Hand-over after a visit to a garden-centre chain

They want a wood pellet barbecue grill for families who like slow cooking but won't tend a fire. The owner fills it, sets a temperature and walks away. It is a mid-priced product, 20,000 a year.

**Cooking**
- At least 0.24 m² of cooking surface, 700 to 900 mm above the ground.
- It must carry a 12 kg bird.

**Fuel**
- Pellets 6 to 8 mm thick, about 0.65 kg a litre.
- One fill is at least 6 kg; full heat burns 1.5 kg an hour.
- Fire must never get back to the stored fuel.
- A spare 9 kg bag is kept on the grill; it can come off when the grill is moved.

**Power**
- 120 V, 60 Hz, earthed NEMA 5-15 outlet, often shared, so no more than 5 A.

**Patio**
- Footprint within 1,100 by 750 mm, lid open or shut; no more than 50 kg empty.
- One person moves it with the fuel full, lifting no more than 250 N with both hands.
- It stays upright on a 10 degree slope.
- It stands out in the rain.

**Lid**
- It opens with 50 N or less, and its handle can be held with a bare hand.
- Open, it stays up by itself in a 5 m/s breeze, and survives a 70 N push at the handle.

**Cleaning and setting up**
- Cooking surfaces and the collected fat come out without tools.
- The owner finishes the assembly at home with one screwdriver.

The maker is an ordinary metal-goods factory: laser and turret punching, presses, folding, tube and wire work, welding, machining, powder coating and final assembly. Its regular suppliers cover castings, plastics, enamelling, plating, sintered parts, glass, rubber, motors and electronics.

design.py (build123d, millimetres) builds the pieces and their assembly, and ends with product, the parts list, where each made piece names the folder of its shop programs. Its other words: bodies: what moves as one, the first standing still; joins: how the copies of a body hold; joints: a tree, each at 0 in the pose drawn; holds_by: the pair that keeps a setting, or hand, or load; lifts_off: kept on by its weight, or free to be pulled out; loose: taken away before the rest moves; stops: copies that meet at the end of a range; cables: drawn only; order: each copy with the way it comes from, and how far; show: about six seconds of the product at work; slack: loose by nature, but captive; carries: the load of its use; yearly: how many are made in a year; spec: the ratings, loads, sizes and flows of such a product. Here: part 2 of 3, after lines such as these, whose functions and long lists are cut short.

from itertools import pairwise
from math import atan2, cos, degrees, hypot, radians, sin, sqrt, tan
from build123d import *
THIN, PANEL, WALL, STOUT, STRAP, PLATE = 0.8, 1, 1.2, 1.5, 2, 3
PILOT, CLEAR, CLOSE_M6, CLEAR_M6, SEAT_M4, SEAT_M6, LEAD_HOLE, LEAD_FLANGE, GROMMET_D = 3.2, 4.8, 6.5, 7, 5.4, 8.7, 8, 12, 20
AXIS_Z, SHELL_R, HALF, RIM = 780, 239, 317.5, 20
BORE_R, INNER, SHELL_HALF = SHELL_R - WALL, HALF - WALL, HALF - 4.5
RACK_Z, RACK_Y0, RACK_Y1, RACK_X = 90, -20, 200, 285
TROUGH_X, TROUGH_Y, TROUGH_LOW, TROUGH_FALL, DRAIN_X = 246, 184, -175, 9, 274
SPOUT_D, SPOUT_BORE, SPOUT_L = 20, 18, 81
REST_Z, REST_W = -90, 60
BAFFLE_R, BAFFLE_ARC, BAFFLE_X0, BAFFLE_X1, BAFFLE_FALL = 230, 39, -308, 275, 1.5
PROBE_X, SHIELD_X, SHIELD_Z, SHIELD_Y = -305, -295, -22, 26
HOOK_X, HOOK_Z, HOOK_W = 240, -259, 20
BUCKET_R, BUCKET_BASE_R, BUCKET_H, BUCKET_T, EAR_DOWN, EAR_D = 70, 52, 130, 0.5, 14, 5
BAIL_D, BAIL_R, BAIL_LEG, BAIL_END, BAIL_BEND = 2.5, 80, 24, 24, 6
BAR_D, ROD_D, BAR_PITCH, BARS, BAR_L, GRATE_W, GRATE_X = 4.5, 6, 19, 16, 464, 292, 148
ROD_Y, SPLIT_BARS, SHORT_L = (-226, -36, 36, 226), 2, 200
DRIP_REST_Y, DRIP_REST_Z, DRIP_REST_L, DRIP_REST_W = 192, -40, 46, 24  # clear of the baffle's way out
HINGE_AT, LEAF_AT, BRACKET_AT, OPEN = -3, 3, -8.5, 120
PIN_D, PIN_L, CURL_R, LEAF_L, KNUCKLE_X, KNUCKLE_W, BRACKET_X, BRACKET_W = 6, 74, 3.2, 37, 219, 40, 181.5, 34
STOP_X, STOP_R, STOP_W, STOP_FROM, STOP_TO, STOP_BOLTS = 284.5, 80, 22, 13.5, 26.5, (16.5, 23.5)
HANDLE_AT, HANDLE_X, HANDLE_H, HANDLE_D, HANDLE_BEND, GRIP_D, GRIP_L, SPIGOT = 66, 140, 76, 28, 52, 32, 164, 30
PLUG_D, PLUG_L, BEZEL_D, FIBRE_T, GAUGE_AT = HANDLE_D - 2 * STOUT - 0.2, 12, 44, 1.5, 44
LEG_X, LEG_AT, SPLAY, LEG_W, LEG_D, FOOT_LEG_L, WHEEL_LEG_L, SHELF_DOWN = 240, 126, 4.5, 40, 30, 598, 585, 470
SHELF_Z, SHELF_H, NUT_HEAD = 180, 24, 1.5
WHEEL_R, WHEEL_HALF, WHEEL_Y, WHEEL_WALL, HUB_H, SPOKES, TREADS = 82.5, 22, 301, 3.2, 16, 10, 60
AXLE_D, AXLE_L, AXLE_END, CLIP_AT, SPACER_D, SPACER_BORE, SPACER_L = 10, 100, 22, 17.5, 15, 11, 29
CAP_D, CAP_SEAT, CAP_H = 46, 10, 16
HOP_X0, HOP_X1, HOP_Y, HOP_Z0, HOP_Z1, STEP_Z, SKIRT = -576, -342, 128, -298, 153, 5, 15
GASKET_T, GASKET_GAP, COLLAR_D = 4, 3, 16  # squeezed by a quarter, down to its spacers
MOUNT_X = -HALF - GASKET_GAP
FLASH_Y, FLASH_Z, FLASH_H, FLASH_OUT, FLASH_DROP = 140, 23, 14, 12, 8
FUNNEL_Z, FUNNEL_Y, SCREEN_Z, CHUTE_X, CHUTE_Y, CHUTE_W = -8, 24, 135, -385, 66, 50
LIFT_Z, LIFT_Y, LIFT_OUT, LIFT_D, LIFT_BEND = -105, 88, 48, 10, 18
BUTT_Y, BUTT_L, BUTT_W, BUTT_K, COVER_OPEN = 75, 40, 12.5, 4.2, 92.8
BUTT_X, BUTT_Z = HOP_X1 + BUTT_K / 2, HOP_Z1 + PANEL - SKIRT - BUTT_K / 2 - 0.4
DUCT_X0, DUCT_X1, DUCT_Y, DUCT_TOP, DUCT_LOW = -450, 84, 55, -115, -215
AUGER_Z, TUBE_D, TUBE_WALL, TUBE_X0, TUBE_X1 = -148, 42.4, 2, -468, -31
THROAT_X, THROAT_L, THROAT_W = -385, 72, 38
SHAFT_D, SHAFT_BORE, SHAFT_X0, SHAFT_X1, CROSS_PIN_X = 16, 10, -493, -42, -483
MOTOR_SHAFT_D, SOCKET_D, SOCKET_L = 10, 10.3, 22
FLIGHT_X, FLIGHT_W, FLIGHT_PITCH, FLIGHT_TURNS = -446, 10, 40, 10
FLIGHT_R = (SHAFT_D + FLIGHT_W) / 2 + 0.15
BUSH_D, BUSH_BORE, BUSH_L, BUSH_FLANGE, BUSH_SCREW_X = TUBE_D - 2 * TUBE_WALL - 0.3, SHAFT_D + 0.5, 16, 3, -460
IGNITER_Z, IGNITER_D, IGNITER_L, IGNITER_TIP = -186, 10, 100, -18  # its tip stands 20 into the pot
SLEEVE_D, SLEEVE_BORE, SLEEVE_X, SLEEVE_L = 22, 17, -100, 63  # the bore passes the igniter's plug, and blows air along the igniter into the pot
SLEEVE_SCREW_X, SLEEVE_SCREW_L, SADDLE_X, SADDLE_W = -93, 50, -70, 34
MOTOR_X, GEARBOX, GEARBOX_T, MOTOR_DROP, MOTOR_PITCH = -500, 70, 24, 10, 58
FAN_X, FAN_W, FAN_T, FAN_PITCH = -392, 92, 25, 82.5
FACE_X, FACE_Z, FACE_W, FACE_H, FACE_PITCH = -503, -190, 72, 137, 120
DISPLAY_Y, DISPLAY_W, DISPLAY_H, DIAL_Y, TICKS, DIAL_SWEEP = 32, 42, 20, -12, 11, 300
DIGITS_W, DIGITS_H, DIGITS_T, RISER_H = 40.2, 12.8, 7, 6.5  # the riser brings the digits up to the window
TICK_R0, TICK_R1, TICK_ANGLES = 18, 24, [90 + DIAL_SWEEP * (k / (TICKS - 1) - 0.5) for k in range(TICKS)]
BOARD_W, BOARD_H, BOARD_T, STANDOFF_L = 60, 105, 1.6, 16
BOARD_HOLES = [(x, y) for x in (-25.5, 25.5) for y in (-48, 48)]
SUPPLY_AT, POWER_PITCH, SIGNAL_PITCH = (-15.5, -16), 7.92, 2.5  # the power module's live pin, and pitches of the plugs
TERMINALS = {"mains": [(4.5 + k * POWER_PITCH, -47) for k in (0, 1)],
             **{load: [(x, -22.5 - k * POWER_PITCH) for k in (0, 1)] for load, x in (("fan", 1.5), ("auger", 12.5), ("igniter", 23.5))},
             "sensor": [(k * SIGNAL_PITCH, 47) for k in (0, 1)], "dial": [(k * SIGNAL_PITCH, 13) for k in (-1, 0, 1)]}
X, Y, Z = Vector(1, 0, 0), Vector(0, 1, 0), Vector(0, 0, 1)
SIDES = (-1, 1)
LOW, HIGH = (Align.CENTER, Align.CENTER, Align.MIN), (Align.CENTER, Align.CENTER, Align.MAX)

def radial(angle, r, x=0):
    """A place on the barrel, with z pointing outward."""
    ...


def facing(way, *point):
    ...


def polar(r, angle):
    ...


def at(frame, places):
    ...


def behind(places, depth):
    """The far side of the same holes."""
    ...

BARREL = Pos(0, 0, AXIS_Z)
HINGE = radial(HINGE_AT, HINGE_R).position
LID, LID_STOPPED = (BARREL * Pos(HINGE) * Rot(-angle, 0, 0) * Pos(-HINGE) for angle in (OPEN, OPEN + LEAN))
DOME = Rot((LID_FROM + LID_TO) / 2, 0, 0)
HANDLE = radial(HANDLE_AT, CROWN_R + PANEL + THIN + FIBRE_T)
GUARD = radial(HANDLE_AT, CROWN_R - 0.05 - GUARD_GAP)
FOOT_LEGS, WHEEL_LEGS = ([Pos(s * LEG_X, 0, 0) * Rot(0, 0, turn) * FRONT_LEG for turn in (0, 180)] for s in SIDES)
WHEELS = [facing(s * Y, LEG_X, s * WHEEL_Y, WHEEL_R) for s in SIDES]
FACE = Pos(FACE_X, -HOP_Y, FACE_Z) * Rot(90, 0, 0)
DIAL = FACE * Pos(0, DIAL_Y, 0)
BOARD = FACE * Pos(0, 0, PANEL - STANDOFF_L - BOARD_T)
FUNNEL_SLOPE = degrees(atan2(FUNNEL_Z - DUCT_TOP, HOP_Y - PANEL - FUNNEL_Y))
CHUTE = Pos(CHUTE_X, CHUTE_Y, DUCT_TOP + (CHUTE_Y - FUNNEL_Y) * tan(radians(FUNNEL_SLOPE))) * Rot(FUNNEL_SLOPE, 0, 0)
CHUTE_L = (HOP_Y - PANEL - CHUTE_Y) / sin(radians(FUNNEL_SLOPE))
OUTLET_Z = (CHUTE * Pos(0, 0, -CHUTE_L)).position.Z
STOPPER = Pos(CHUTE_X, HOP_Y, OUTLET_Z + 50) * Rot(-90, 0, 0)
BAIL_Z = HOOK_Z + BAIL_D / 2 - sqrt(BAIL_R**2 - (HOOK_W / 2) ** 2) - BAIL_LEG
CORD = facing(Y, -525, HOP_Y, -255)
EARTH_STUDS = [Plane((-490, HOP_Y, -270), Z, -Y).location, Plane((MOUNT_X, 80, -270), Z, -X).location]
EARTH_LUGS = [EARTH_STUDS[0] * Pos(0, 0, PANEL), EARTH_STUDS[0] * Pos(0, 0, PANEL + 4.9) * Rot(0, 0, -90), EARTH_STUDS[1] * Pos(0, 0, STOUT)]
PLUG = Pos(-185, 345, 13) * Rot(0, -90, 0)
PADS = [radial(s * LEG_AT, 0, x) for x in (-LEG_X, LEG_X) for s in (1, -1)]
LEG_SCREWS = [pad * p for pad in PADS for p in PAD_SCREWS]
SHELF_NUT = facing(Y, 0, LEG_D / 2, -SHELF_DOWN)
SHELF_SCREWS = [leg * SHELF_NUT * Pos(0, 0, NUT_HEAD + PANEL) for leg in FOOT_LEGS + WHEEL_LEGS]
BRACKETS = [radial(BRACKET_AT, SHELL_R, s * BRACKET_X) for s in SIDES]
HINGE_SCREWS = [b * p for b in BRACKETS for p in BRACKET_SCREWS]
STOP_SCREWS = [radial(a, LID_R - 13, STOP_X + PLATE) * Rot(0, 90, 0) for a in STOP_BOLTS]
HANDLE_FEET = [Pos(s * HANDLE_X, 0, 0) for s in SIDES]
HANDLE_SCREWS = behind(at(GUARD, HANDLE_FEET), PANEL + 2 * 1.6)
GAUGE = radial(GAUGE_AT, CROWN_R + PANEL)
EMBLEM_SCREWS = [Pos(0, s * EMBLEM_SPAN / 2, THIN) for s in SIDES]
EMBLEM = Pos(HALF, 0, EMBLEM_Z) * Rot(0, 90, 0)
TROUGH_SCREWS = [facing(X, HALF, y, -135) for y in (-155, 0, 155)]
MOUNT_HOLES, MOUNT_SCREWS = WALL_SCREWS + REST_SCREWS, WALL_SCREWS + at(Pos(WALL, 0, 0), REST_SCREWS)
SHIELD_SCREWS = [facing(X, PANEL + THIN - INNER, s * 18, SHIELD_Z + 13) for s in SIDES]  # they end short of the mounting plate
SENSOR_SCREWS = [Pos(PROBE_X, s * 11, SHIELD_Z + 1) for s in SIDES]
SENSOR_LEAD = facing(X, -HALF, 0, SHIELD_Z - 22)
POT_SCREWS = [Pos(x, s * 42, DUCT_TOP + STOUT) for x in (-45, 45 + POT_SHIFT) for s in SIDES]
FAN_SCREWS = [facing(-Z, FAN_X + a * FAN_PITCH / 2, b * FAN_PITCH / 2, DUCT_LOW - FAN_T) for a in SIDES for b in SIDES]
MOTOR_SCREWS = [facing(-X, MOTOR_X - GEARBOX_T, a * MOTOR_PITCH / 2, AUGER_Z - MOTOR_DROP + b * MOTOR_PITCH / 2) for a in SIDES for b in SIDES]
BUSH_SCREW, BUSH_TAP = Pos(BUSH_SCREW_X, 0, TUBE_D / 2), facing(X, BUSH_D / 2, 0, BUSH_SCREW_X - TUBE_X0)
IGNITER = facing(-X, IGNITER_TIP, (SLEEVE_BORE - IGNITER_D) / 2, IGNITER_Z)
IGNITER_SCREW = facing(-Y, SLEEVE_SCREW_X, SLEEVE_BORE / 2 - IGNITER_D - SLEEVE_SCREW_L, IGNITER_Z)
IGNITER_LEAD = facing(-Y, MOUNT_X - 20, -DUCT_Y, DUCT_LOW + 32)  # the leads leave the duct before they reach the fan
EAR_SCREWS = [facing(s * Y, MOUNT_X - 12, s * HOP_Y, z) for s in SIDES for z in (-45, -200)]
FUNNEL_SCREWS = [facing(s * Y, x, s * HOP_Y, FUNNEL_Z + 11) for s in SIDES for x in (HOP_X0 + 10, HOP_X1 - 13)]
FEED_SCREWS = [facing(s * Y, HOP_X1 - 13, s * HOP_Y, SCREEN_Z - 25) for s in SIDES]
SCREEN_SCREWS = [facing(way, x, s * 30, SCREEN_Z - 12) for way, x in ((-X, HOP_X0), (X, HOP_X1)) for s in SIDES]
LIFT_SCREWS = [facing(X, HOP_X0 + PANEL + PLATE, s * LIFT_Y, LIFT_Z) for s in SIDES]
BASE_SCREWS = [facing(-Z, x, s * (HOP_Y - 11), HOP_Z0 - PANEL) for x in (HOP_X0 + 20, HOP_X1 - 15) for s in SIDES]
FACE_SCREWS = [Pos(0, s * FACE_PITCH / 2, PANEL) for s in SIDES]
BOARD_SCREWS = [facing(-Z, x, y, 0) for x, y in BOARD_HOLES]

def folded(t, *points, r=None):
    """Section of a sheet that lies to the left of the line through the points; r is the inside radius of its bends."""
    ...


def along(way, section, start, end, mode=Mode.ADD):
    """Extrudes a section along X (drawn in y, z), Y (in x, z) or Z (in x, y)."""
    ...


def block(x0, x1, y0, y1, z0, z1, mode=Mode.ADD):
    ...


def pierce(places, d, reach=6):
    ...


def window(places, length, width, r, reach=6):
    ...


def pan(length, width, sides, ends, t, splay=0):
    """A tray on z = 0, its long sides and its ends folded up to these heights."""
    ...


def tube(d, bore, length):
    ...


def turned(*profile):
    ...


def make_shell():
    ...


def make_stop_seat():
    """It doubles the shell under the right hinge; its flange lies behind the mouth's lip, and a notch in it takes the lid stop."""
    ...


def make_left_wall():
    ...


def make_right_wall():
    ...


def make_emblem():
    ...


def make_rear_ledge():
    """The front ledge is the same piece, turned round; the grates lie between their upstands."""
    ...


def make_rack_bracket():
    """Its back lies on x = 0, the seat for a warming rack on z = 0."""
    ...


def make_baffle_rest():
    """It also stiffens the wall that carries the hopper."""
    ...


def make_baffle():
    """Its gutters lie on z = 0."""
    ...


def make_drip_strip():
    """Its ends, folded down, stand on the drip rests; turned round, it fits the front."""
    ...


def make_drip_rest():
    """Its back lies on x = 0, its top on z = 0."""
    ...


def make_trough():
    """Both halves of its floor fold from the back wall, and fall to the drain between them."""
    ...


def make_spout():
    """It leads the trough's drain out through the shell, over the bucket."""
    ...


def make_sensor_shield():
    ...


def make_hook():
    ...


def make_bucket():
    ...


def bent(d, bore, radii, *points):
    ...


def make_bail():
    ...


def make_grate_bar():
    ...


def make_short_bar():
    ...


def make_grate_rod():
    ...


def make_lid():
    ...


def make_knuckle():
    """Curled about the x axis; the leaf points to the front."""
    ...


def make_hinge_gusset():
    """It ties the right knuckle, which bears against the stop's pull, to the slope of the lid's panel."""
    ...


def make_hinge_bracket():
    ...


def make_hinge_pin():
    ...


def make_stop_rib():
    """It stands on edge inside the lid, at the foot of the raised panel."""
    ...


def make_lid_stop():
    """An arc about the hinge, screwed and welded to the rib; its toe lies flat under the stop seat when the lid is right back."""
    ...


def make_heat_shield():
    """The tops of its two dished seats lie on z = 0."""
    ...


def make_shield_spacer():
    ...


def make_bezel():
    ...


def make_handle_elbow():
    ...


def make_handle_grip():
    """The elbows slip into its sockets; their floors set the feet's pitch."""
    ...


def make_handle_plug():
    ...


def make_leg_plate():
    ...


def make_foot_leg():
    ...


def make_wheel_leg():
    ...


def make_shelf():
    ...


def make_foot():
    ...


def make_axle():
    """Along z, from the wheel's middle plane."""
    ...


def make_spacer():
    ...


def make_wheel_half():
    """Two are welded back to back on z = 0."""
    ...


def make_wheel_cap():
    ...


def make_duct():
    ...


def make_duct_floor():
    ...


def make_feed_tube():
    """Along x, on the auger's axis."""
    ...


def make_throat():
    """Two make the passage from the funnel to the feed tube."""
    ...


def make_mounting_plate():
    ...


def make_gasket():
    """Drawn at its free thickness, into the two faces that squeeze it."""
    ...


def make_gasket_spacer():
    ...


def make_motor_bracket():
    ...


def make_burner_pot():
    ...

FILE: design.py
def make_igniter_sleeve():
    with BuildPart() as sleeve:
        add(facing(X, SLEEVE_X, 0, 0) * tube(SLEEVE_D, SLEEVE_BORE, SLEEVE_L))
        pierce([facing(Y, SLEEVE_SCREW_X, -SLEEVE_D / 2, 0)], 5)  # M5
    return sleeve.part

def make_sleeve_saddle():
    """It stands on the duct's floor, so that the pot lifts out and leaves the igniter in reach."""
    floor = DUCT_LOW + WALL
    with BuildPart() as saddle:
        along(Y, folded(STRAP, (SADDLE_X - 20, floor), (SADDLE_X, floor), (SADDLE_X, IGNITER_Z - 4)), -SADDLE_W / 2, SADDLE_W / 2)
        pierce([facing(X, SADDLE_X, 0, IGNITER_Z)], SLEEVE_D)
    return saddle.part


def make_auger_shaft():
    with BuildPart() as shaft:
        add(facing(X, SHAFT_X0, 0, 0) * tube(SHAFT_D, SHAFT_BORE, SHAFT_X1 - SHAFT_X0))
        pierce([facing(X, SHAFT_X0, 0, 0)], SOCKET_D, reach=SOCKET_L)  # for the motor's shaft
        pierce([Pos(CROSS_PIN_X, 0, 0)], 4, reach=SHAFT_D)
    return shaft.part


def make_auger_flight():
    """Flat bar wound on edge about z, right-handed."""
    with BuildPart() as flight:  # the winder's roller spreads and thins the rim; drawn even
        with BuildLine() as path:
            turn = Helix(FLIGHT_PITCH, FLIGHT_PITCH * FLIGHT_TURNS, FLIGHT_R)
        with BuildSketch(Plane(turn @ 0, X, Y)):
            Rectangle(FLIGHT_W, STRAP)
        sweep(path=path.line, is_frenet=True)
    return flight.part


def bush_blank():
    r, bore = BUSH_D / 2, BUSH_BORE / 2
    return turned((bore, -BUSH_FLANGE), (TUBE_D / 2, -BUSH_FLANGE), (TUBE_D / 2, 0), (r, 0), (r, BUSH_L), (bore, BUSH_L))


def make_auger_bush():
    with BuildPart() as bush:
        add(bush_blank())
        pierce([BUSH_TAP], 4, reach=BUSH_D / 2)  # M4
    return bush.part


# ---------------------------------------------------------------- Hopper
def hopper_side(s):
    """What the front and the back share: the ear, the foot flange and the screw holes."""
    y = s * HOP_Y
    block(HOP_X1 - 3, 0, y - 5, y + 5, STEP_Z, HOP_Z1, Mode.SUBTRACT)
    block(HOP_X0 - 5, 0, y - s * 3, y + s * 2, HOP_Z0, HOP_Z0 + 3, Mode.SUBTRACT)
    foot = [(y, HOP_Z0 + 6), (y, HOP_Z0), (y - s * 19, HOP_Z0)]
    along(X, folded(PANEL, *foot[::-s]), HOP_X0 + 5, MOUNT_X - 1)
    pierce(EAR_SCREWS + FUNNEL_SCREWS + FEED_SCREWS, CLEAR)
    pierce(BASE_SCREWS, PILOT)


def make_hopper_front():  # front and left wall; the back is a piece of its own
    with BuildPart() as front:
        along(Z, folded(PANEL, (HOP_X0 + 18, HOP_Y + PANEL), (HOP_X0, HOP_Y + PANEL), (HOP_X0, -HOP_Y), (MOUNT_X - 1, -HOP_Y)), HOP_Z0 + 3, HOP_Z1)
        hopper_side(-1)
        window([FACE], BOARD_W + 3, BOARD_H + 3, 2)
        pierce(at(FACE, FACE_SCREWS), PILOT)
        pierce(SCREEN_SCREWS, CLEAR)
        pierce(LIFT_SCREWS, CLEAR_M6)
    return front.part


def make_hopper_back():
    with BuildPart() as back:
        block(HOP_X0 + 2, MOUNT_X - 1, HOP_Y - PANEL, HOP_Y, HOP_Z0 + 3, HOP_Z1)
        hopper_side(1)
        window([Pos(CHUTE_X, HOP_Y, OUTLET_Z) * Rot(90, 0, 0)], CHUTE_W - 4, (CHUTE_W - 4) / sin(radians(FUNNEL_SLOPE)), 3)
        pierce([STOPPER], SEAT_M4)
        pierce(EARTH_STUDS[:1], 4)
        with BuildSketch(Plane(CORD)):  # for a strain relief bushing 14 x 12.6
            Circle(7)
            Rectangle(14, 12.6, mode=Mode.INTERSECT)
        extrude(amount=-PANEL, mode=Mode.SUBTRACT)
    return back.part


def make_feed_plate():
    y, low = HOP_Y - PANEL, FUNNEL_Z + 28
    with BuildPart() as plate:
        along(Z, folded(PANEL, (HOP_X1 - 22, -y), (HOP_X1, -y), (HOP_X1, y), (HOP_X1 - 22, y)), low, HOP_Z1 - 1)
        block(HOP_X1 - PANEL, HOP_X1, 3 - y, y - 3, low - 2, low)
        block(HOP_X1 - PANEL, HOP_X1, 0.3 - y, y - 0.3, DUCT_TOP + 0.2, low - 2)
        pierce(FEED_SCREWS, PILOT)
        pierce(SCREEN_SCREWS, CLEAR)
    return plate.part


def make_rain_gutter():
    """It roofs the gap between hopper and mounting plate, and drains at the front and the back."""
    x, z = MOUNT_X - 1, STEP_Z + 0.5
    with BuildPart() as gutter:
        along(Y, folded(PANEL, (HOP_X1, z + 14), (HOP_X1, z), (x, z), (x, z + 7)), -HOP_Y - 3, HOP_Y + 3)
    return gutter.part


def make_rain_flashing():
    """It roofs the gasket's slot, and sheds what runs down the barrel's end wall into the gutter."""
    with BuildPart() as flashing:
        along(Y, folded(PANEL, (-HALF - FLASH_OUT, FLASH_Z - FLASH_DROP), (-HALF, FLASH_Z), (-HALF, FLASH_Z + FLASH_H)), -FLASH_Y, FLASH_Y)
    return flashing.part


def make_funnel():
    half = [(FUNNEL_Y, DUCT_TOP), (HOP_Y - PANEL, FUNNEL_Z), (HOP_Y - PANEL, FUNNEL_Z + 22)]
    with BuildPart() as funnel:
        along(X, folded(PANEL, *[(-y, z) for y, z in half[::-1]], *half), HOP_X0 + 2 * PANEL, HOP_X1 - PANEL)
        window([Pos(THROAT_X, 0, DUCT_TOP)], THROAT_L - 3, THROAT_W - 3, 2)
        window([CHUTE], CHUTE_W - 4, CHUTE_W - 4, 3)
        pierce(FUNNEL_SCREWS, PILOT)
    return funnel.part


SLIDE_LOW = Vector(THROAT_X - THROAT_L / 2 - 2, 0, DUCT_TOP + PANEL)
SLIDE_RUN = Vector(HOP_X0 + PANEL + 0.2, 0, FUNNEL_Z + 0.4) - SLIDE_LOW


def make_funnel_end():
    with BuildPart() as plate:
        with BuildSketch() as outline:
            low, high = FUNNEL_Y - 0.6, HOP_Y - 2 * PANEL - 0.2
            Polygon((0, -low), (0, low), (-SLIDE_RUN.length, high), (-SLIDE_RUN.length, -high), align=None)
            fillet(outline.vertices(), 1.5)
        extrude(amount=PANEL)
    return plate.part


def make_chute():
    with BuildPart() as chute:
        with BuildSketch():
            RectangleRounded(CHUTE_W, CHUTE_W, 2 * STOUT)
            RectangleRounded(CHUTE_W - 2 * STOUT, CHUTE_W - 2 * STOUT, STOUT, mode=Mode.SUBTRACT)
        extrude(amount=-CHUTE_L - CHUTE_W)
        split(bisect_by=Plane(Pos(0, 0, -CHUTE_L) * Rot(90 - FUNNEL_SLOPE, 0, 0)))
    return chute.part


def make_stopper():
    """It hangs on its thumb screw and swings off the chute's outlet."""
    with BuildPart() as stopper:
        along(X, folded(STOUT, (-10, 0), (94, 0), (94, 14)), -CHUTE_W / 2 - 6, CHUTE_W / 2 + 6)
        pierce([Pos()], 4.3)
    return stopper.part


def make_screen():
    x0, x1, y = HOP_X0 + PANEL, HOP_X1 - PANEL, HOP_Y - 4
    with BuildPart() as screen:
        along(Y, folded(PANEL, (x1, SCREEN_Z - 20), (x1, SCREEN_Z), (x0, SCREEN_Z), (x0, SCREEN_Z - 20)), -y, y)
        window(at(Pos((x0 + x1) / 2, 0, SCREEN_Z), GridLocations(43, 40.5, 5, 6).locations), 36, 36, 10)
        pierce(SCREEN_SCREWS, PILOT)
    return screen.part

def make_hopper_cover():
    """Its skirt laps the hopper on all four sides."""
    x0, x1 = HOP_X0 - 3, BUTT_X + BUTT_K / 2 - PANEL
    with BuildPart() as cover:
        add(Pos((x0 + x1) / 2, 0, HOP_Z1 + PANEL) * Rot(180, 0, 0) * pan(x1 - x0, 2 * HOP_Y + 8, SKIRT, SKIRT, PANEL))
    return cover.part


def make_hopper_base():
    middle = Pos((HOP_X0 + MOUNT_X - 1) / 2, 0, HOP_Z0 - PANEL)
    with BuildPart() as base:
        with BuildSketch(Plane(middle)):
            RectangleRounded(MOUNT_X - 1 - HOP_X0, 2 * HOP_Y, 3)
            with GridLocations(100, 12, 2, 17):
                SlotOverall(80, 5, mode=Mode.SUBTRACT)
        extrude(amount=PANEL)
        pierce(BASE_SCREWS, CLEAR)
    return base.part


def make_lifting_handle():
    with BuildPart() as handle:
        add(bent(LIFT_D, 0, LIFT_BEND, (0, -LIFT_Y, 0), (-LIFT_OUT, -LIFT_Y, 0), (-LIFT_OUT, LIFT_Y, 0), (0, LIFT_Y, 0)))
        pierce([facing(X, 0, s * LIFT_Y, 0) for s in SIDES], 6, reach=14)  # M6
    return handle.part


def make_handle_plate():
    """It leads the lifting handle's leverage into the hopper's corner, toward +y."""
    with BuildPart() as plate:
        with BuildSketch(Plane.YZ):
            with Locations((11.5, 0)):
                RectangleRounded(50, 60, 4)
            Circle(CLEAR_M6 / 2, mode=Mode.SUBTRACT)
        extrude(amount=-PLATE)
    return plate.part

def face_blank():
    with BuildPart() as face:
        with BuildSketch():
            RectangleRounded(FACE_W, FACE_H, 2)
        extrude(amount=PANEL)
        window([Pos(0, DISPLAY_Y)], DISPLAY_W, DISPLAY_H, 1)
        pierce(FACE_SCREWS, CLEAR)
        pierce([Pos(p) for p in BOARD_HOLES], 4.2)
        pierce([Pos(0, DIAL_Y)], 7.3)  # M7 bush of a 16 mm potentiometer, and its tab
        pierce([Pos(-7.8, DIAL_Y)], 3)
    return face.part


def make_controller_face():
    with BuildPart() as face:
        add(face_blank())
        with Locations(*[Pos(0, DIAL_Y, PANEL) * Rot(0, 0, a) * Pos((TICK_R0 + TICK_R1) / 2, 0) for a in TICK_ANGLES]):
            Box(TICK_R1 - TICK_R0, 0.5, 0.6, mode=Mode.SUBTRACT)
    return face.part


def make_display_window():
    with BuildPart() as pane:
        with BuildSketch():
            RectangleRounded(DISPLAY_W + 6, DISPLAY_H + 6, 3)
        extrude(amount=-PANEL)
    return pane.part


def make_board():
    with BuildPart() as board:
        with BuildSketch():
            Rectangle(BOARD_W, BOARD_H)
            with Locations(*BOARD_HOLES):
                Circle(1.6, mode=Mode.SUBTRACT)
        extrude(amount=BOARD_T)
    return board.part


# ---------------------------------------------------------------- Bought parts
def screw(d, length, head, height, point=0.5):
    """Cross-recessed pan head."""
    tip = d / 2 - min(point, 0.4 * d)
    with BuildPart() as part:
        add(turned((0, -length), (tip, -length), (d / 2, point - length), (d / 2, 0), (head / 2, 0), (head / 2, 0.45 * height), (0.3 * head, height), (0, height)))
        with Locations(Pos(0, 0, height), Pos(0, 0, height) * Rot(0, 0, 90)):
            Box(0.52 * head, 0.13 * head, height, mode=Mode.SUBTRACT)
    return part.part


def nut(d, flats, height):
    with BuildPart() as part:
        with BuildSketch():
            RegularPolygon(flats / 2, 6, major_radius=False)
            Circle(d / 2, mode=Mode.SUBTRACT)
        extrude(amount=height)
    return part.part


def clinch_nut(d, shank, body, height):
    return turned((d / 2, -0.9), (shank / 2, -0.9), (shank / 2, 0), (body / 2, 0), (body / 2, height), (d / 2, height))


def make_rivet_nut():
    return turned((3.6, NUT_HEAD), (3.6, -7.5), (3, -7.5), (3, -14), (4.45, -14), (4.45, 0), (6.5, 0), (6.5, NUT_HEAD))


def grommet(hole, d, flange, lip):  # its skin, pierced to close round the leads, is left out
    bore, r, rim = d / 2, hole / 2, flange / 2
    return turned((bore, lip), (rim, lip), (rim, 0), (r, 0), (r, -STOUT), (rim, -STOUT), (rim, -STOUT - lip), (bore, -STOUT - lip))


def make_grommet():
    return grommet(GROMMET_D, 15, 25, 2)


def make_sensor_grommet():
    return grommet(LEAD_HOLE, 5, LEAD_FLANGE, 1.8)


def make_set_screw():
    with BuildPart() as part:
        add(turned((0, -SLEEVE_SCREW_L), (2, -SLEEVE_SCREW_L), (2.5, 0.5 - SLEEVE_SCREW_L), (2.5, 0), (4.25, 0), (4.25, 5), (0, 5)))
        with BuildSketch(Plane.XY.offset(5)):
            RegularPolygon(2, 6, major_radius=False)
        extrude(amount=-2.5, mode=Mode.SUBTRACT)
    return part.part


def make_hitch_pin():
    d, grip = 1.6, AXLE_D / 2 + 0.82
    with BuildPart() as clip:
        with BuildLine() as path:
            leg = Line((13, 0), (-13, 0))
            loop = JernArc(leg @ 1, leg % 1, 3.8, -215)
            dip = TangentArc(loop @ 1, polar(grip, 125), tangent=loop % 1)
            jaw = CenterArc((0, 0), grip, 125, -70)
            JernArc(jaw @ 1, jaw % 1, 3.2, 80)
        with BuildSketch(Plane.YZ.offset(13)):
            Circle(d / 2)
        sweep(path=path.line)
    return clip.part


def make_thermometer():
    return turned((0, -50), (2, -47), (2, -14), (5, -14), (5, 0), (27, 0), (27, 9), (24, 13), (22, 13), (22, 11.5), (0, 11.5))


def make_sensor():
    with BuildPart() as sensor:
        with BuildSketch():
            SlotOverall(32, 12, rotation=90)
        extrude(amount=1)
        with Locations((0, 0, -12)):
            Cylinder(2, 115, align=LOW)
        pierce([Pos(0, s * 11) for s in SIDES], 3.3)
    return sensor.part


def make_gear_motor():
    """The output shaft's axis is z; the gearbox seats on z = 0."""
    with BuildPart() as motor:
        with BuildSketch():
            with Locations((0, -MOTOR_DROP)):
                RectangleRounded(GEARBOX, GEARBOX, 6)
                with GridLocations(MOTOR_PITCH, MOTOR_PITCH, 2, 2):
                    Circle(2.25, mode=Mode.SUBTRACT)
        extrude(amount=-GEARBOX_T)
        block(-22, 22, -40, 18, -GEARBOX_T, -GEARBOX_T - 22)  # stack
        block(-16, 16, -58, -28, -GEARBOX_T - 28, -GEARBOX_T - 1)  # coil
        with Locations((0, -2, -GEARBOX_T)):
            Cylinder(11, 34, align=HIGH)
        pierce([Pos()], MOTOR_SHAFT_D + 0.04, reach=14)
    return motor.part


def make_motor_shaft():
    with BuildPart() as shaft:
        with Locations((0, 0, -13.9)):
            Cylinder(MOTOR_SHAFT_D / 2, 39, align=LOW)
        pierce([facing(Y, 0, 0, CROSS_PIN_X - MOTOR_X)], 4)
    return shaft.part


def make_fan_frame():
    """It blows toward -z, out of its face on z = 0."""
    with BuildPart() as frame:
        with BuildSketch():
            RectangleRounded(FAN_W, FAN_W, 4)
            Circle(FAN_W / 2 - 2, mode=Mode.SUBTRACT)
            with GridLocations(FAN_PITCH, FAN_PITCH, 2, 2):
                Circle(2.15, mode=Mode.SUBTRACT)
        extrude(amount=FAN_T)
        Cylinder(24, 3.2, align=LOW)
        Cylinder(4, 15, align=LOW)
        with PolarLocations(34, 3):
            Box(22, 4.8, 3.2, align=LOW)
    return frame.part


def make_fan_rotor():
    with BuildPart() as rotor:
        with Locations((0, 0, 14)):
            Cylinder(24, 21)
            with PolarLocations(32, 5):
                Box(20, 26, 1.2, rotation=(38, 0, 0))
            Cylinder(FAN_W / 2 - 3.2, 21, mode=Mode.INTERSECT)
        Cylinder(4.04, 15.1, align=LOW, mode=Mode.SUBTRACT)
    return rotor.part


def butt_leaf(side):
    """One leaf of a butt hinge about the y axis: the fixed one (-1) hangs down and holds the pin, the other stands up beyond the pin."""
    r, third = BUTT_K / 2, BUTT_L / 6
    with BuildPart() as leaf:
        block(side * r, side * (r - PANEL), -BUTT_L / 2, BUTT_L / 2, side * (r + 0.2), side * BUTT_W)
        for y0, y1 in [(0.1 - third, third - 0.1)] if side > 0 else [(-BUTT_L / 2, -third), (third, BUTT_L / 2)]:
            block(side * r, side * (r - PANEL), y0, y1, 0, side * BUTT_W)
            add(facing(Y, 0, y0, 0) * tube(BUTT_K, 0, y1 - y0))
        Cylinder(1.1 + 0.03 * (side > 0), BUTT_L, rotation=(90, 0, 0), mode=Mode.SUBTRACT if side > 0 else Mode.ADD)
    return leaf.part


def make_power_module():
    with BuildPart() as module:
        block(-12.5, 7.5, -2.5, 31.5, -15, 0)
    return module.part


def make_display():
    with BuildPart() as display:
        Box(DIGITS_W / 2 + 1, DIGITS_H, RISER_H, align=LOW)
        with Locations((0, 0, RISER_H)):
            Box(DIGITS_W, DIGITS_H, DIGITS_T, align=LOW)
    return display.part


def make_potentiometer():
    with BuildPart() as body:
        add(turned((0, -8.5), (8.25, -8.5), (8.25, 0), (3.5, 0), (3.5, 7), (3.06, 7), (3.06, -1.5), (0, -1.5)))
        block(-7, 7, -12.5, -4, -3.3, -1.9)
        block(7.35, 8.2, -1.2, 1.2, -0.5, 1)  # tab
        for x in (-5, 0, 5):
            block(x - 1.1, x + 1.1, -17.5, -6, -3.8, -3.3)  # lugs
    return body.part


def make_dial_shaft():
    with BuildPart() as shaft:
        with Locations((0, 0, -1.4)):
            Cylinder(3, 18.4, align=LOW)
        block(-3, 3, 1.5, 3, 8, 17, Mode.SUBTRACT)
    return shaft.part


def make_knob():
    """For a 6 mm D shaft."""
    with BuildPart() as knob:
        add(turned((12.75, 0), (15, 0), (15, 17), (14.2, 18), (0, 18), (0, 6), (12.75, 6)))
        with Locations((0, 0, 3)):
            with PolarLocations(15.6, 20):
                Cylinder(1.5, 15, align=LOW, mode=Mode.SUBTRACT)
        with BuildSketch():
            Circle(3)
            with Locations((0, 4.5)):
                Rectangle(6, 6, mode=Mode.SUBTRACT)
        extrude(amount=15.5, mode=Mode.SUBTRACT)
        block(-0.6, 0.6, 3, 13, 17.6, 18, Mode.SUBTRACT)  # pointer
    return knob.part


def make_strain_relief():
    with BuildPart() as bush:
        add(turned((4, -10.8), (6.1, -10.8), (7.5, -PANEL - 0.1), (6.9, -PANEL - 0.1), (6.9, 0), (8.5, 0), (8.5, 7.2), (4, 7.2)))
        for s in SIDES:
            block(-9, 9, s * 6.2, s * 9, -11, 0, Mode.SUBTRACT)
    return bush.part


def make_earth_lug():
    with BuildPart() as lug:
        add(tube(8, 4.3, THIN))
        block(3, 9, -2, 2, 0, THIN)
        add(facing(X, 8, 0, 2.2) * tube(4.4, 2.2, 11))
    return lug.part


def make_plug():
    """NEMA 5-15P."""
    with BuildPart() as plug:
        with BuildSketch():
            RectangleRounded(26, 27, 6)
        extrude(amount=30)
        add(turned((0, 30), (9, 30), (5.5, 48), (0, 48)))
        for s in SIDES:
            block(s * 5.6, s * 7.1, 2, 8.4, -17.5, 0)
        with Locations((0, -6.7, 0)):
            Cylinder(2.4, 20.6, align=HIGH)
    return plug.part


# ---------------------------------------------------------------- Places of repeated pieces
BAR_Z = ROD_D + BAR_D / 2 - 0.04  # the welds set the bars down into the rods
BAR_XS = [s * GRATE_X + (k - (BARS - 1) / 2) * BAR_PITCH for s in SIDES for k in range(BARS)]
ACROSS = Rot(0, 0, 90)
RACK = BARREL * Pos(0, (RACK_Y0 + RACK_Y1) / 2, RACK_Z)
AUGER = BARREL * Pos(0, 0, AUGER_Z)
MOTOR = AUGER * Plane((MOTOR_X, 0, 0), Y, X).location
FAN = BARREL * Pos(FAN_X, 0, DUCT_LOW) * Rot(180, 0, 0)
BUTTS = [BARREL * Pos(BUTT_X, s * BUTT_Y, BUTT_Z) for s in SIDES]
ELBOWS = [LID * HANDLE * foot * Rot(0, 0, turn) for foot, turn in zip(HANDLE_FEET, (0, 180))]
LEG_NUTS = behind(LEG_SCREWS, PLATE + WALL + 0.05)
HINGE_NUTS = behind(HINGE_SCREWS, STRAP + WALL + 0.03)
MOUNT_NUTS = behind(MOUNT_HOLES, WALL + GASKET_GAP + STOUT)
SHIELD_NUTS = behind(SHIELD_SCREWS, THIN + PANEL + WALL)
STOP_NUTS = behind(STOP_SCREWS, 2 * PLATE)
FAN_NUTS = behind(FAN_SCREWS, FAN_T + WALL)
MOTOR_NUTS = behind(MOTOR_SCREWS, GEARBOX_T + STRAP)
SHELF_NUTS = [leg * SHELF_NUT for leg in FOOT_LEGS + WHEEL_LEGS]
HOPPER_SCREWS = FUNNEL_SCREWS + FEED_SCREWS + SCREEN_SCREWS
STANDOFFS = [FACE * facing(-Z, x, y, PANEL) for x, y in BOARD_HOLES]

if __name__ == "__main__":
    m6x12, m6x16, m4x8, m4x30, m3x6 = screw(6, 12, 12, 4.6), screw(6, 16, 12, 4.6), screw(4, 8, 8, 3.1), screw(4, 30, 8, 3.1), screw(3, 6, 5.6, 2.4)
    tapping, small_tapping = screw(4.2, 9.5, 8, 3.5, 3.4), screw(2.9, 6.5, 5.5, 2.4, 2.3)
    clinch_m4, clinch_m6, rivet_nut, standoff = clinch_nut(4, 5.4, 7.9, 2), clinch_nut(6, 8.7, 11, 4), make_rivet_nut(), tube(4.2, 3, STANDOFF_L)
    rack_bracket, grate_bar, short_bar, grate_rod = make_rack_bracket(), make_grate_bar(), make_short_bar(), make_grate_rod()
    shield_spacer, knuckle, hinge_bracket, hinge_pin = make_shield_spacer(), make_knuckle(), make_hinge_bracket(), make_hinge_pin()
    bezel, elbow, handle_plug, fibre_washer, washer = make_bezel(), make_handle_elbow(), make_handle_plug(), tube(HANDLE_D, 6.4, FIBRE_T), tube(12, 6.4, 1.6)
    leg_plate, foot_leg, wheel_leg, foot, axle = make_leg_plate(), make_foot_leg(), make_wheel_leg(), make_foot(), make_axle()
    spacer, wheel_half, wheel_cap, hitch_pin, throat = make_spacer(), make_wheel_half(), make_wheel_cap(), make_hitch_pin(), make_throat()
    fixed_leaf, moving_leaf, gasket_spacer, handle_plate = butt_leaf(-1), butt_leaf(1), make_gasket_spacer(), make_handle_plate()
    ledge, drip_strip, drip_rest, earth_lug = make_rear_ledge(), make_drip_strip(), make_drip_rest(), make_earth_lug()
    lock_m4, lock_m6, spring_pin = tube(7.6, 4.1, 0.9), tube(11.8, 6.1, 1.6), tube(4, 2.4, SHAFT_D)  # without their slits
    assembly = Compound(children=[
        BARREL * make_shell(),  # Shell-1
        BARREL * make_left_wall(),  # Left wall-1
        BARREL * make_right_wall(),  # Right wall-1
        BARREL * ledge,  # Rear ledge-1
        BARREL * Rot(0, 0, 180) * ledge,  # Front ledge-1
        BARREL * make_stop_seat(),  # Stop seat-1
        *[RACK * Rot(0, 0, turn) * Pos(-INNER, 0, 0) * rack_bracket for turn in (0, 180)],  # Rack bracket
        BARREL * Pos(-INNER, 0, REST_Z) * make_baffle_rest(),  # Baffle rest-1
        BARREL * Pos(HOOK_X, 0, 0) * make_hook(),  # Hook-1
        BARREL * EMBLEM * make_emblem(),  # Emblem-1
        BARREL * make_trough(),  # Trough-1
        BARREL * Pos(DRAIN_X, 0, TROUGH_LOW + PANEL - SPOUT_L) * make_spout(),  # Spout-1
        BARREL * make_sensor_shield(),  # Sensor shield-1
        BARREL * Pos(PROBE_X, 0, SHIELD_Z) * make_sensor(),  # Sensor-1
        BARREL * Pos(-INNER, 0, REST_Z) * Rot(0, BAFFLE_FALL, 0) * Pos(INNER, 0, 0) * make_baffle(),  # Baffle-1
        *[BARREL * Rot(0, 0, turn) * drip_strip for turn in (0, 180)],  # Drip strip
        *[BARREL * Rot(0, 0, turn) * Pos(-INNER, s * DRIP_REST_Y, DRIP_REST_Z) * drip_rest for turn in (0, 180) for s in SIDES],  # Drip rest
        BARREL * Pos(HOOK_X, 0, BAIL_Z) * make_bail(),  # Bail-1
        BARREL * Pos(HOOK_X, 0, BAIL_Z - (EAR_D - BAIL_D) / 2 + EAR_DOWN - BUCKET_H) * make_bucket(),  # Bucket-1
        *[BARREL * Pos(s * GRATE_X, y, ROD_D / 2) * ACROSS * grate_rod for s in SIDES for y in ROD_Y],  # Grate rod
        *[BARREL * Pos(x, 0, BAR_Z) * grate_bar for x in BAR_XS[SPLIT_BARS:]],  # Grate bar
        *[BARREL * Pos(x, s * (BAR_L - SHORT_L) / 2, BAR_Z) * short_bar for x in BAR_XS[:SPLIT_BARS] for s in SIDES],  # Short bar
        LID * DOME * make_lid(),  # Lid-1
        *[LID * Pos(HINGE + X * s * KNUCKLE_X) * Rot(LEAF_AT, 0, 0) * knuckle for s in SIDES],  # Knuckle
        LID * Pos(KNUCKLE_X, 0, 0) * make_hinge_gusset(),  # Hinge gusset-1
        LID * make_stop_rib(),  # Stop rib-1
        LID * make_lid_stop(),  # Lid stop-1
        LID * GUARD * make_heat_shield(),  # Heat shield-1

        *[p * Pos(0, 0, -THIN - FIBRE_T) * bezel for p in ELBOWS],  # Bezel
        *[p * Pos(0, 0, -FIBRE_T) * fibre_washer for p in ELBOWS],  # Fibre washer
        *[p * elbow for p in ELBOWS],  # Handle elbow
        *[p * handle_plug for p in ELBOWS],  # Handle plug
        LID * HANDLE * facing(X, -GRIP_L / 2, 0, HANDLE_H) * make_handle_grip(),  # Handle grip-1
        *[LID * GUARD * p * shield_spacer for p in HANDLE_FEET],  # Shield spacer
        *[LID * p * screw(6, 40, 12, 4.6) for p in HANDLE_SCREWS],  # Handle screw
        *[LID * p * Pos(0, 0, -1.6) * lock_m6 for p in HANDLE_SCREWS],  # Handle lock washer
        *[LID * p * Pos(0, 0, -2 * 1.6) * washer for p in HANDLE_SCREWS],  # Handle washer
        *[LID * p * m6x16 for p in STOP_SCREWS],  # Stop screw
        *[LID * p * lock_m6 for p in STOP_NUTS],  # Stop washer
        *[LID * p * Pos(0, 0, 1.6) * nut(6, 10, 5.2) for p in STOP_NUTS],  # Stop nut
        LID * GAUGE * make_thermometer(),  # Thermometer-1
        LID * GAUGE * Pos(0, 0, -PANEL - 5.1) * nut(10, 16, 5),  # Thermometer nut-1
        *[BARREL * p * hinge_bracket for p in BRACKETS],  # Hinge bracket
        *[BARREL * Pos(HINGE + X * s * (BRACKET_X + (PIN_L - BRACKET_W) / 2)) * ACROSS * hinge_pin for s in SIDES],  # Hinge pin
        *[BARREL * p * m4x8 for p in HINGE_SCREWS],  # Hinge screw
        *[BARREL * p * clinch_m4 for p in HINGE_NUTS],  # Hinge nut
        *[BARREL * p * leg_plate for p in PADS],  # Leg plate
        *[p * foot_leg for p in FOOT_LEGS],  # Foot leg
        *[p * wheel_leg for p in WHEEL_LEGS],  # Wheel leg
        *[BARREL * p * m6x12 for p in LEG_SCREWS],  # Leg screw
        *[BARREL * p * clinch_m6 for p in LEG_NUTS],  # Leg nut
        Pos(0, 0, SHELF_Z) * make_shelf(),  # Shelf-1
        *[p * m6x16 for p in SHELF_SCREWS],  # Shelf screw
        *[p * rivet_nut for p in SHELF_NUTS],  # Shelf nut

        *[p * Pos(0, 0, -FOOT_LEG_L) * foot for p in FOOT_LEGS],  # Foot
        *[p * axle for p in WHEELS],  # Axle
        *[p * Pos(0, 0, -HUB_H - 0.5 - SPACER_L) * spacer for p in WHEELS],  # Spacer
        *[p * Rot(turn, 0, 0) * wheel_half for p in WHEELS for turn in (0, 180)],  # Wheel half
        *[p * Pos(0, 0, CLIP_AT) * hitch_pin for p in WHEELS],  # Hitch pin
        *[p * Pos(0, 0, CAP_SEAT) * wheel_cap for p in WHEELS],  # Wheel cap
        BARREL * make_duct(),  # Duct-1
        BARREL * make_duct_floor(),  # Duct floor-1
        AUGER * make_feed_tube(),  # Feed tube-1
        *[AUGER * Pos(THROAT_X, 0, 0) * Rot(0, 0, turn) * throat for turn in (0, 180)],  # Throat
        BARREL * make_mounting_plate(),  # Mounting plate-1
        BARREL * make_motor_bracket(),  # Motor bracket-1
        BARREL * make_gasket(),  # Gasket-1
        *[BARREL * p * gasket_spacer for p in behind(MOUNT_HOLES, WALL)],  # Gasket spacer
        *[BARREL * p * m6x12 for p in MOUNT_SCREWS],  # Mount screw
        *[BARREL * p * clinch_m6 for p in MOUNT_NUTS],  # Mount nut
        BARREL * make_burner_pot(),  # Burner pot-1
        BARREL * Pos(0, 0, IGNITER_Z) * make_igniter_sleeve(),  # Igniter sleeve-1
        BARREL * make_sleeve_saddle(),  # Sleeve saddle-1
        BARREL * IGNITER * tube(IGNITER_D, 0, IGNITER_L),  # Igniter-1
        BARREL * IGNITER_SCREW * make_set_screw(),  # Set screw-1
        AUGER * BUSH_SCREW * m4x8,  # Bush screw-1
        BARREL * IGNITER_LEAD * make_grommet(),  # Grommet-1
        BARREL * SENSOR_LEAD * Pos(0, 0, -GASKET_GAP) * make_sensor_grommet(),  # Sensor grommet-1
        AUGER * make_auger_shaft(),  # Auger shaft-1
        AUGER * Plane((FLIGHT_X, 0, 0), Y, X).location * make_auger_flight(),  # Auger flight-1
        AUGER * Plane((TUBE_X0, 0, 0), Z, X).location * make_auger_bush(),  # Auger bush-1
        AUGER * Pos(CROSS_PIN_X, 0, -SHAFT_D / 2) * spring_pin,  # Cross pin-1
        MOTOR * make_gear_motor(),  # Gear motor-1
        MOTOR * make_motor_shaft(),  # Motor shaft-1
        *[BARREL * p * m4x30 for p in MOTOR_SCREWS],  # Motor screw
        *[BARREL * p * clinch_m4 for p in MOTOR_NUTS],  # Motor nut
        FAN * make_fan_frame(),  # Fan frame-1
        FAN * make_fan_rotor(),  # Fan rotor-1
        *[BARREL * p * m4x30 for p in FAN_SCREWS],  # Fan screw
        *[BARREL * p * clinch_m4 for p in FAN_NUTS],  # Fan nut
        BARREL * make_hopper_front(),  # Hopper front-1
        BARREL * make_hopper_back(),  # Hopper back-1
        BARREL * make_feed_plate(),  # Feed plate-1
        BARREL * make_rain_gutter(),  # Rain gutter-1
        BARREL * make_rain_flashing(),  # Rain flashing-1
        BARREL * make_funnel(),  # Funnel-1
        BARREL * Pos(SLIDE_LOW) * Rot(0, degrees(atan2(SLIDE_RUN.Z, -SLIDE_RUN.X)), 0) * make_funnel_end(),  # Funnel end-1
        BARREL * CHUTE * make_chute(),  # Chute-1
        BARREL * STOPPER * make_stopper(),  # Stopper-1
        BARREL * STOPPER * Pos(0, 0, STOUT) * turned((0, -8), (2, -8), (2, 0), (4, 0), (4, 6), (8, 6), (8, 9.5), (0, 9.5)),  # Thumb screw-1
        BARREL * behind([STOPPER], PANEL)[0] * clinch_m4,  # Stopper nut-1
        BARREL * make_screen(),  # Screen-1
        BARREL * make_hopper_cover(),  # Hopper cover-1
        *[p * fixed_leaf for p in BUTTS],  # Fixed leaf
        *[p * moving_leaf for p in BUTTS],  # Moving leaf
        BARREL * make_hopper_base(),  # Hopper base-1
        BARREL * Pos(HOP_X0, 0, LIFT_Z) * make_lifting_handle(),  # Lifting handle-1
        *[BARREL * Pos(p.position) * Rot(turn, 0, 0) * handle_plate for p, turn in zip(LIFT_SCREWS, (180, 0))],  # Handle plate
        *[BARREL * p * m6x12 for p in LIFT_SCREWS],  # Lifting screw
        BARREL * FACE * make_controller_face(),  # Controller face-1
        BARREL * FACE * Pos(0, DISPLAY_Y) * make_display_window(),  # Display window-1
        BARREL * BOARD * make_board(),  # Board-1
        BARREL * BOARD * Pos(*SUPPLY_AT) * make_power_module(),  # Power module-1
        BARREL * BOARD * Pos(0, DISPLAY_Y, BOARD_T) * make_display(),  # Display-1
        *[BARREL * p * standoff for p in STANDOFFS],  # Standoff
        *[BARREL * BOARD * p * m3x6 for p in BOARD_SCREWS],  # Board screw
        BARREL * DIAL * Rot(0, 0, 180) * make_potentiometer(),  # Potentiometer-1
        BARREL * DIAL * make_dial_shaft(),  # Dial shaft-1
        BARREL * DIAL * Pos(0, 0, PANEL) * nut(7, 10, 2),  # Dial nut-1
        BARREL * DIAL * Pos(0, 0, PANEL + 1) * make_knob(),  # Knob-1
        BARREL * CORD * make_strain_relief(),  # Strain relief-1
        *[BARREL * p * tube(4, 0, 12) for p in EARTH_STUDS],  # Earth stud
        *[BARREL * p * earth_lug for p in EARTH_LUGS],  # Earth lug
        *[BARREL * p * Pos(0, 0, THIN) * lock_m4 for p in EARTH_LUGS],  # Earth washer
        *[BARREL * p * Pos(0, 0, THIN + 0.9) * nut(4, 7, 3.2) for p in EARTH_LUGS],  # Earth nut
        PLUG * make_plug(),  # Plug-1
        *[BARREL * p * small_tapping for p in SENSOR_SCREWS],  # Sensor screw
        *[BARREL * EMBLEM * p * tapping for p in EMBLEM_SCREWS],  # Emblem screw
        *[BARREL * p * tapping for p in TROUGH_SCREWS],  # Trough screw
        *[BARREL * p * screw(4, 5, 8, 3.1) for p in SHIELD_SCREWS],  # Shield screw
        *[BARREL * p * Pos(0, 0, -THIN) * tube(9, 4.3, THIN) for p in SHIELD_SCREWS],  # Shield washer
        *[BARREL * p * clinch_m4 for p in SHIELD_NUTS],  # Shield nut
        *[BARREL * p * tapping for p in POT_SCREWS],  # Pot screw
        *[BARREL * p * tapping for p in HOPPER_SCREWS],  # Hopper screw
        *[BARREL * p * tapping for p in EAR_SCREWS],  # Ear screw
        *[BARREL * p * tapping for p in BASE_SCREWS],  # Base screw
        *[BARREL * FACE * p * tapping for p in FACE_SCREWS],  # Face screw
    ])


# ---------------------------------------------------------------- Product
def copies(name, last, first=1):
    return [f"{name}-{k}" for k in range(first, last + 1)]


def outward(place):
    return place.z_axis.direction


def put(names, way=None, travel=40):
    return {"put": [names] if isinstance(names, str) else names, **({"from": way, "travel": travel} if way else {})}


def led(name, *path):
    return {"put": [name], "path": list(path)}


def driven(name, places, travel=20):
    """Each copy comes in along the axis of its place."""
    return [put(f"{name}-{k}", outward(p), travel) for k, p in enumerate(places, 1)]


def reached(name, places):
    """Each copy comes in by the barrel's mouth, and then along x."""
    return [led(f"{name}-{k}", X * 90, Z * (50 - p.position.Z), -Y * 400) for k, p in enumerate(places, 1)]


def group(name, *steps):
    return {"group": name, "steps": list(steps)}


def made(material, finish, *names, **more):
    return {n: {"folder": n.lower().replace(" ", "_"), "material": material, "finish": finish, **more} for n in names}


def bought(what, *names, **more):
    return {n: {"bought": what, **more} for n in names}


def standard(what, *names):
    return bought(what, *names, finish="stainless steel")


def thread(d, pitch, start, end, male=False):
    return {"male": male, "d": d, "pitch": pitch, "from": start, "to": end}


def cable(d, colour, *points):
    """Through points given from the barrel's centre, each with its direction."""
    return {"d": d, "finish": f"{colour} rubber", "through": [["frame", Vector(p) + Z * AXIS_Z, way] for p, way in points]}


def leads(name, d, colours, start, way, *between):
    """Wires side by side, from a part to its connector on the back of the board."""
    return [cable(d, colour, *[(Vector(p) + Vector(1, 1, 0) * s * d * 0.55, w) for p, w in ((start, way), *between)], ((BOARD * Pos(*pad, -1)).position, -Y))
            for s, colour, pad in zip(SIDES, colours, TERMINALS[name])]


STEEL, STAINLESS, MILD, STRONG = "steel DC01", "stainless steel 304", "mild steel S235", "structural steel S355"
PAINT, ENAMEL, ZINC = "#aeb2b6 paint", "black paint", "zinc steel"  # heat-resistant paint or powder coat, and vitreous enamel
MOTOR_UNIT = "shaded-pole gear motor 120 V 30 W, 2 rpm clockwise, 6 N m, with thermal fuse"
FAN_UNIT, BUTT_UNIT = "mains axial fan 92 x 92 x 25, 120 V 12 W, 58 m3/h", "weld-on butt hinge 40 x 25 x 1, reverse assembled, plain steel"
POT_UNIT = "rotary potentiometer 16 mm, 10k linear, 11 detents, D shaft 17, M7"  # a click at each tick; the first is off
LEFT_RODS, RIGHT_RODS = copies("Grate rod", 4), copies("Grate rod", 8, 5)
LEFT_BARS = copies("Grate bar", BARS - SPLIT_BARS)
RIGHT_BARS = copies("Grate bar", 2 * BARS - SPLIT_BARS, BARS - SPLIT_BARS + 1)
SHORT_BARS = copies("Short bar", 2 * SPLIT_BARS)
LEGS = copies("Foot leg", 2) + copies("Wheel leg", 2)
UP_HANDLE, UP_GAUGE, UP_RIB, UP_LEAF = (outward(LID * p) for p in (HANDLE, GAUGE, radial(STOP_TO, 0), radial(LEAF_AT, 0)))
CORD_END = CORD.position - Y * 30
LUG_ENDS = [((p * Pos(19, 0, 2.2)).position, p.x_axis.direction) for p in EARTH_LUGS]

product = {
    "name": "Wood pellet barbecue grill",
    "yearly": 20000,
    "pieces": {
        **made(STEEL, PAINT, "Shell", "Left wall", "Right wall", "Rear ledge", "Rack bracket", "Baffle rest", "Hook", "Lid", "Knuckle", "Hinge bracket",
               "Leg plate", "Shelf", "Duct", "Duct floor", "Throat", "Mounting plate", "Motor bracket", "Hopper front", "Hopper back", "Feed plate",
               "Heat shield", "Stopper", "Screen", "Hopper cover", "Hopper base", "Funnel", "Funnel end", "Handle plate", "Sensor shield",
               "Rain gutter", "Rain flashing", "Sleeve saddle", "Drip rest"),
        **made(STEEL, PAINT, "Front ledge", folder="rear_ledge"),
        **made(STRONG, PAINT, "Lid stop", "Stop rib", "Stop seat", "Hinge gusset", "Hinge pin", "Axle"),
        **made(MILD, PAINT, "Foot leg", "Wheel leg", "Chute", "Feed tube"),
        **made(MILD, "dark grey paint", "Spout"),
        **made(MILD, ENAMEL, "Grate bar", "Short bar", "Grate rod"),
        **made(MILD, ZINC, "Spacer"),
        **made(MILD, "blackened steel", "Auger shaft", "Auger flight"),
        **made(MILD, "chrome", "Lifting handle"),
        **made("stainless spring steel 301", "stainless steel", "Bail", flexible=True),  # sprung into the bucket's holes
        **made(STEEL, ZINC, "Bucket", "Gasket spacer"),
        **made(STEEL, "dark grey paint", "Baffle", "Drip strip", "Trough"),  # the baffle and the strips in vitreous enamel
        **made(STAINLESS, "stainless steel", "Emblem", "Bezel", "Shield spacer", "Handle elbow", "Handle grip", "Handle plug",
               "Burner pot", "Igniter sleeve", "Controller face"),
        **made("PP", "#8a8d91 plastic", "Foot", "Wheel half"),  # stabilised against sunlight, like the cap
        **made("PP", "#aeb2b6 plastic", "Wheel cap"),
        **made("sintered bronze", "bronze", "Auger bush", threads=[thread(4, 0.7, BUSH_TAP.position, BUSH_TAP.position - X * 10)]),
        **made("felt", "white", "Gasket"),  # needled glass-fibre felt, good for 550 C
        **made("PC", "clear", "Display window"),

        **made("FR4", "green", "Board"),
        **standard("ISO7045 M6x12", "Leg screw", "Mount screw", "Lifting screw"),
        **standard("ISO7045 M6x16", "Shelf screw", "Stop screw"),
        **standard("ISO7045 M6x40", "Handle screw"),
        **standard("ISO7045 M4x5", "Shield screw"),
        **standard("ISO7045 M4x8", "Hinge screw"),
        **standard("ISO7045 M4x8 thread lock", "Bush screw"),
        **standard("ISO7045 M4x30 thread lock", "Motor screw", "Fan screw"),
        **standard("ISO7045 M3x6", "Board screw"),
        **standard("TAPPING 4.2x9.5", "Emblem screw", "Trough screw", "Pot screw", "Hopper screw", "Ear screw", "Base screw", "Face screw"),
        **standard("TAPPING 2.9x6.5", "Sensor screw"),
        **standard("ISO4762 M5x50", "Set screw"),
        **standard("ISO7089 M4", "Shield washer"),
        **standard("ISO7089 M6", "Handle washer"),
        **standard("ISO4032 M4", "Earth nut"),
        **standard("ISO4032 M6", "Stop nut"),
        **standard("ISO4035 M10", "Thermometer nut"),
        **standard("CLINCH M6", "Leg nut", "Mount nut"),
        **standard("CLINCH M4", "Hinge nut", "Motor nut", "Fan nut", "Stopper nut", "Shield nut"),
        **bought("STANDOFF M3x16", "Standoff"),  # the hardened kind, for stainless sheet
        **standard("STUD M4x12", "Earth stud"),
        **bought("spring lock washer M4, DIN 127 B, 4.1 x 7.6 x 0.9", "Earth washer", material=STAINLESS, finish="stainless steel", grams=0.2),
        **bought("spring lock washer M6, DIN 127 B, 6.1 x 11.8 x 1.6", "Stop washer", "Handle lock washer", material=STAINLESS, finish="stainless steel", grams=0.8),
        **bought("blind rivet nut M6, flat head, sheet 0.5-3, steel", "Shelf nut", material=ZINC, finish=ZINC, grams=4.3, threads=[thread(6, 1, (0, 0, -7.5), (0, 0, -14))]),
        **bought("knurled thumb screw M4 x 8, with collar, head 16 x 9.5", "Thumb screw", material="stainless steel 303", finish="stainless steel", grams=8.4,
                 threads=[thread(4, 0.7, (0, 0, 0), (0, 0, -8), True)]),
        **bought("insulating washer 6.4 x 28 x 1.5, mica and glass fibre, 500 C", "Fibre washer", material="mica", finish="grey", grams=1.9),
        **bought("R-clip 1.6 mm, for 10 mm pin, zinc-plated", "Hitch pin", material="spring steel", finish=ZINC, grams=1.2, flexible=True),
        **bought("spring pin 4 x 16, ISO8752", "Cross pin", material="spring steel", finish="blackened steel", grams=1),
        **bought("bimetal lid thermometer 54 mm, 50 to 400 C, M10", "Thermometer", material=STAINLESS, finish="stainless steel", grams=45,
                 threads=[thread(10, 1.5, (0, 0, 0), (0, 0, -14), True)]),
        **bought("Pt1000 temperature sensor probe 4 x 115 with flange", "Sensor", material=STAINLESS, finish="stainless steel", grams=15),
        **bought("cartridge heater 10 x 100, 120 V 200 W igniter, Incoloy sheath, 30 unheated at the leads", "Igniter",
                 material=STAINLESS, finish="stainless steel", grams=45),
        **bought("silicone grommet, blind, for a 20 mm hole, 20 x 15, 1.5 mm panel", "Grommet", material="silicone", finish="black rubber", grams=2),
        **bought("silicone grommet, blind, for an 8 mm hole, 8 x 5, 1.5 mm panel, 260 C", "Sensor grommet", material="silicone", finish="black rubber", grams=0.5),
        **bought("encapsulated AC-DC power supply module 34 x 20 x 15, 120 V in, 5 V 3 W out", "Power module", material="PBT-GF30", finish="black plastic", grams=20),
        **bought("LED display LTC-4627JR, four red digits of 10 mm, on a 6.5 mm riser socket", "Display", material="epoxy", finish="black plastic", grams=7),
        **bought(MOTOR_UNIT, "Gear motor", material="steel", finish=ZINC, grams=900),
        **bought(MOTOR_UNIT, "Motor shaft", material="steel", finish="steel", grams=22),
        **bought(FAN_UNIT, "Fan frame", material="die-cast aluminium", finish="black paint", grams=167),
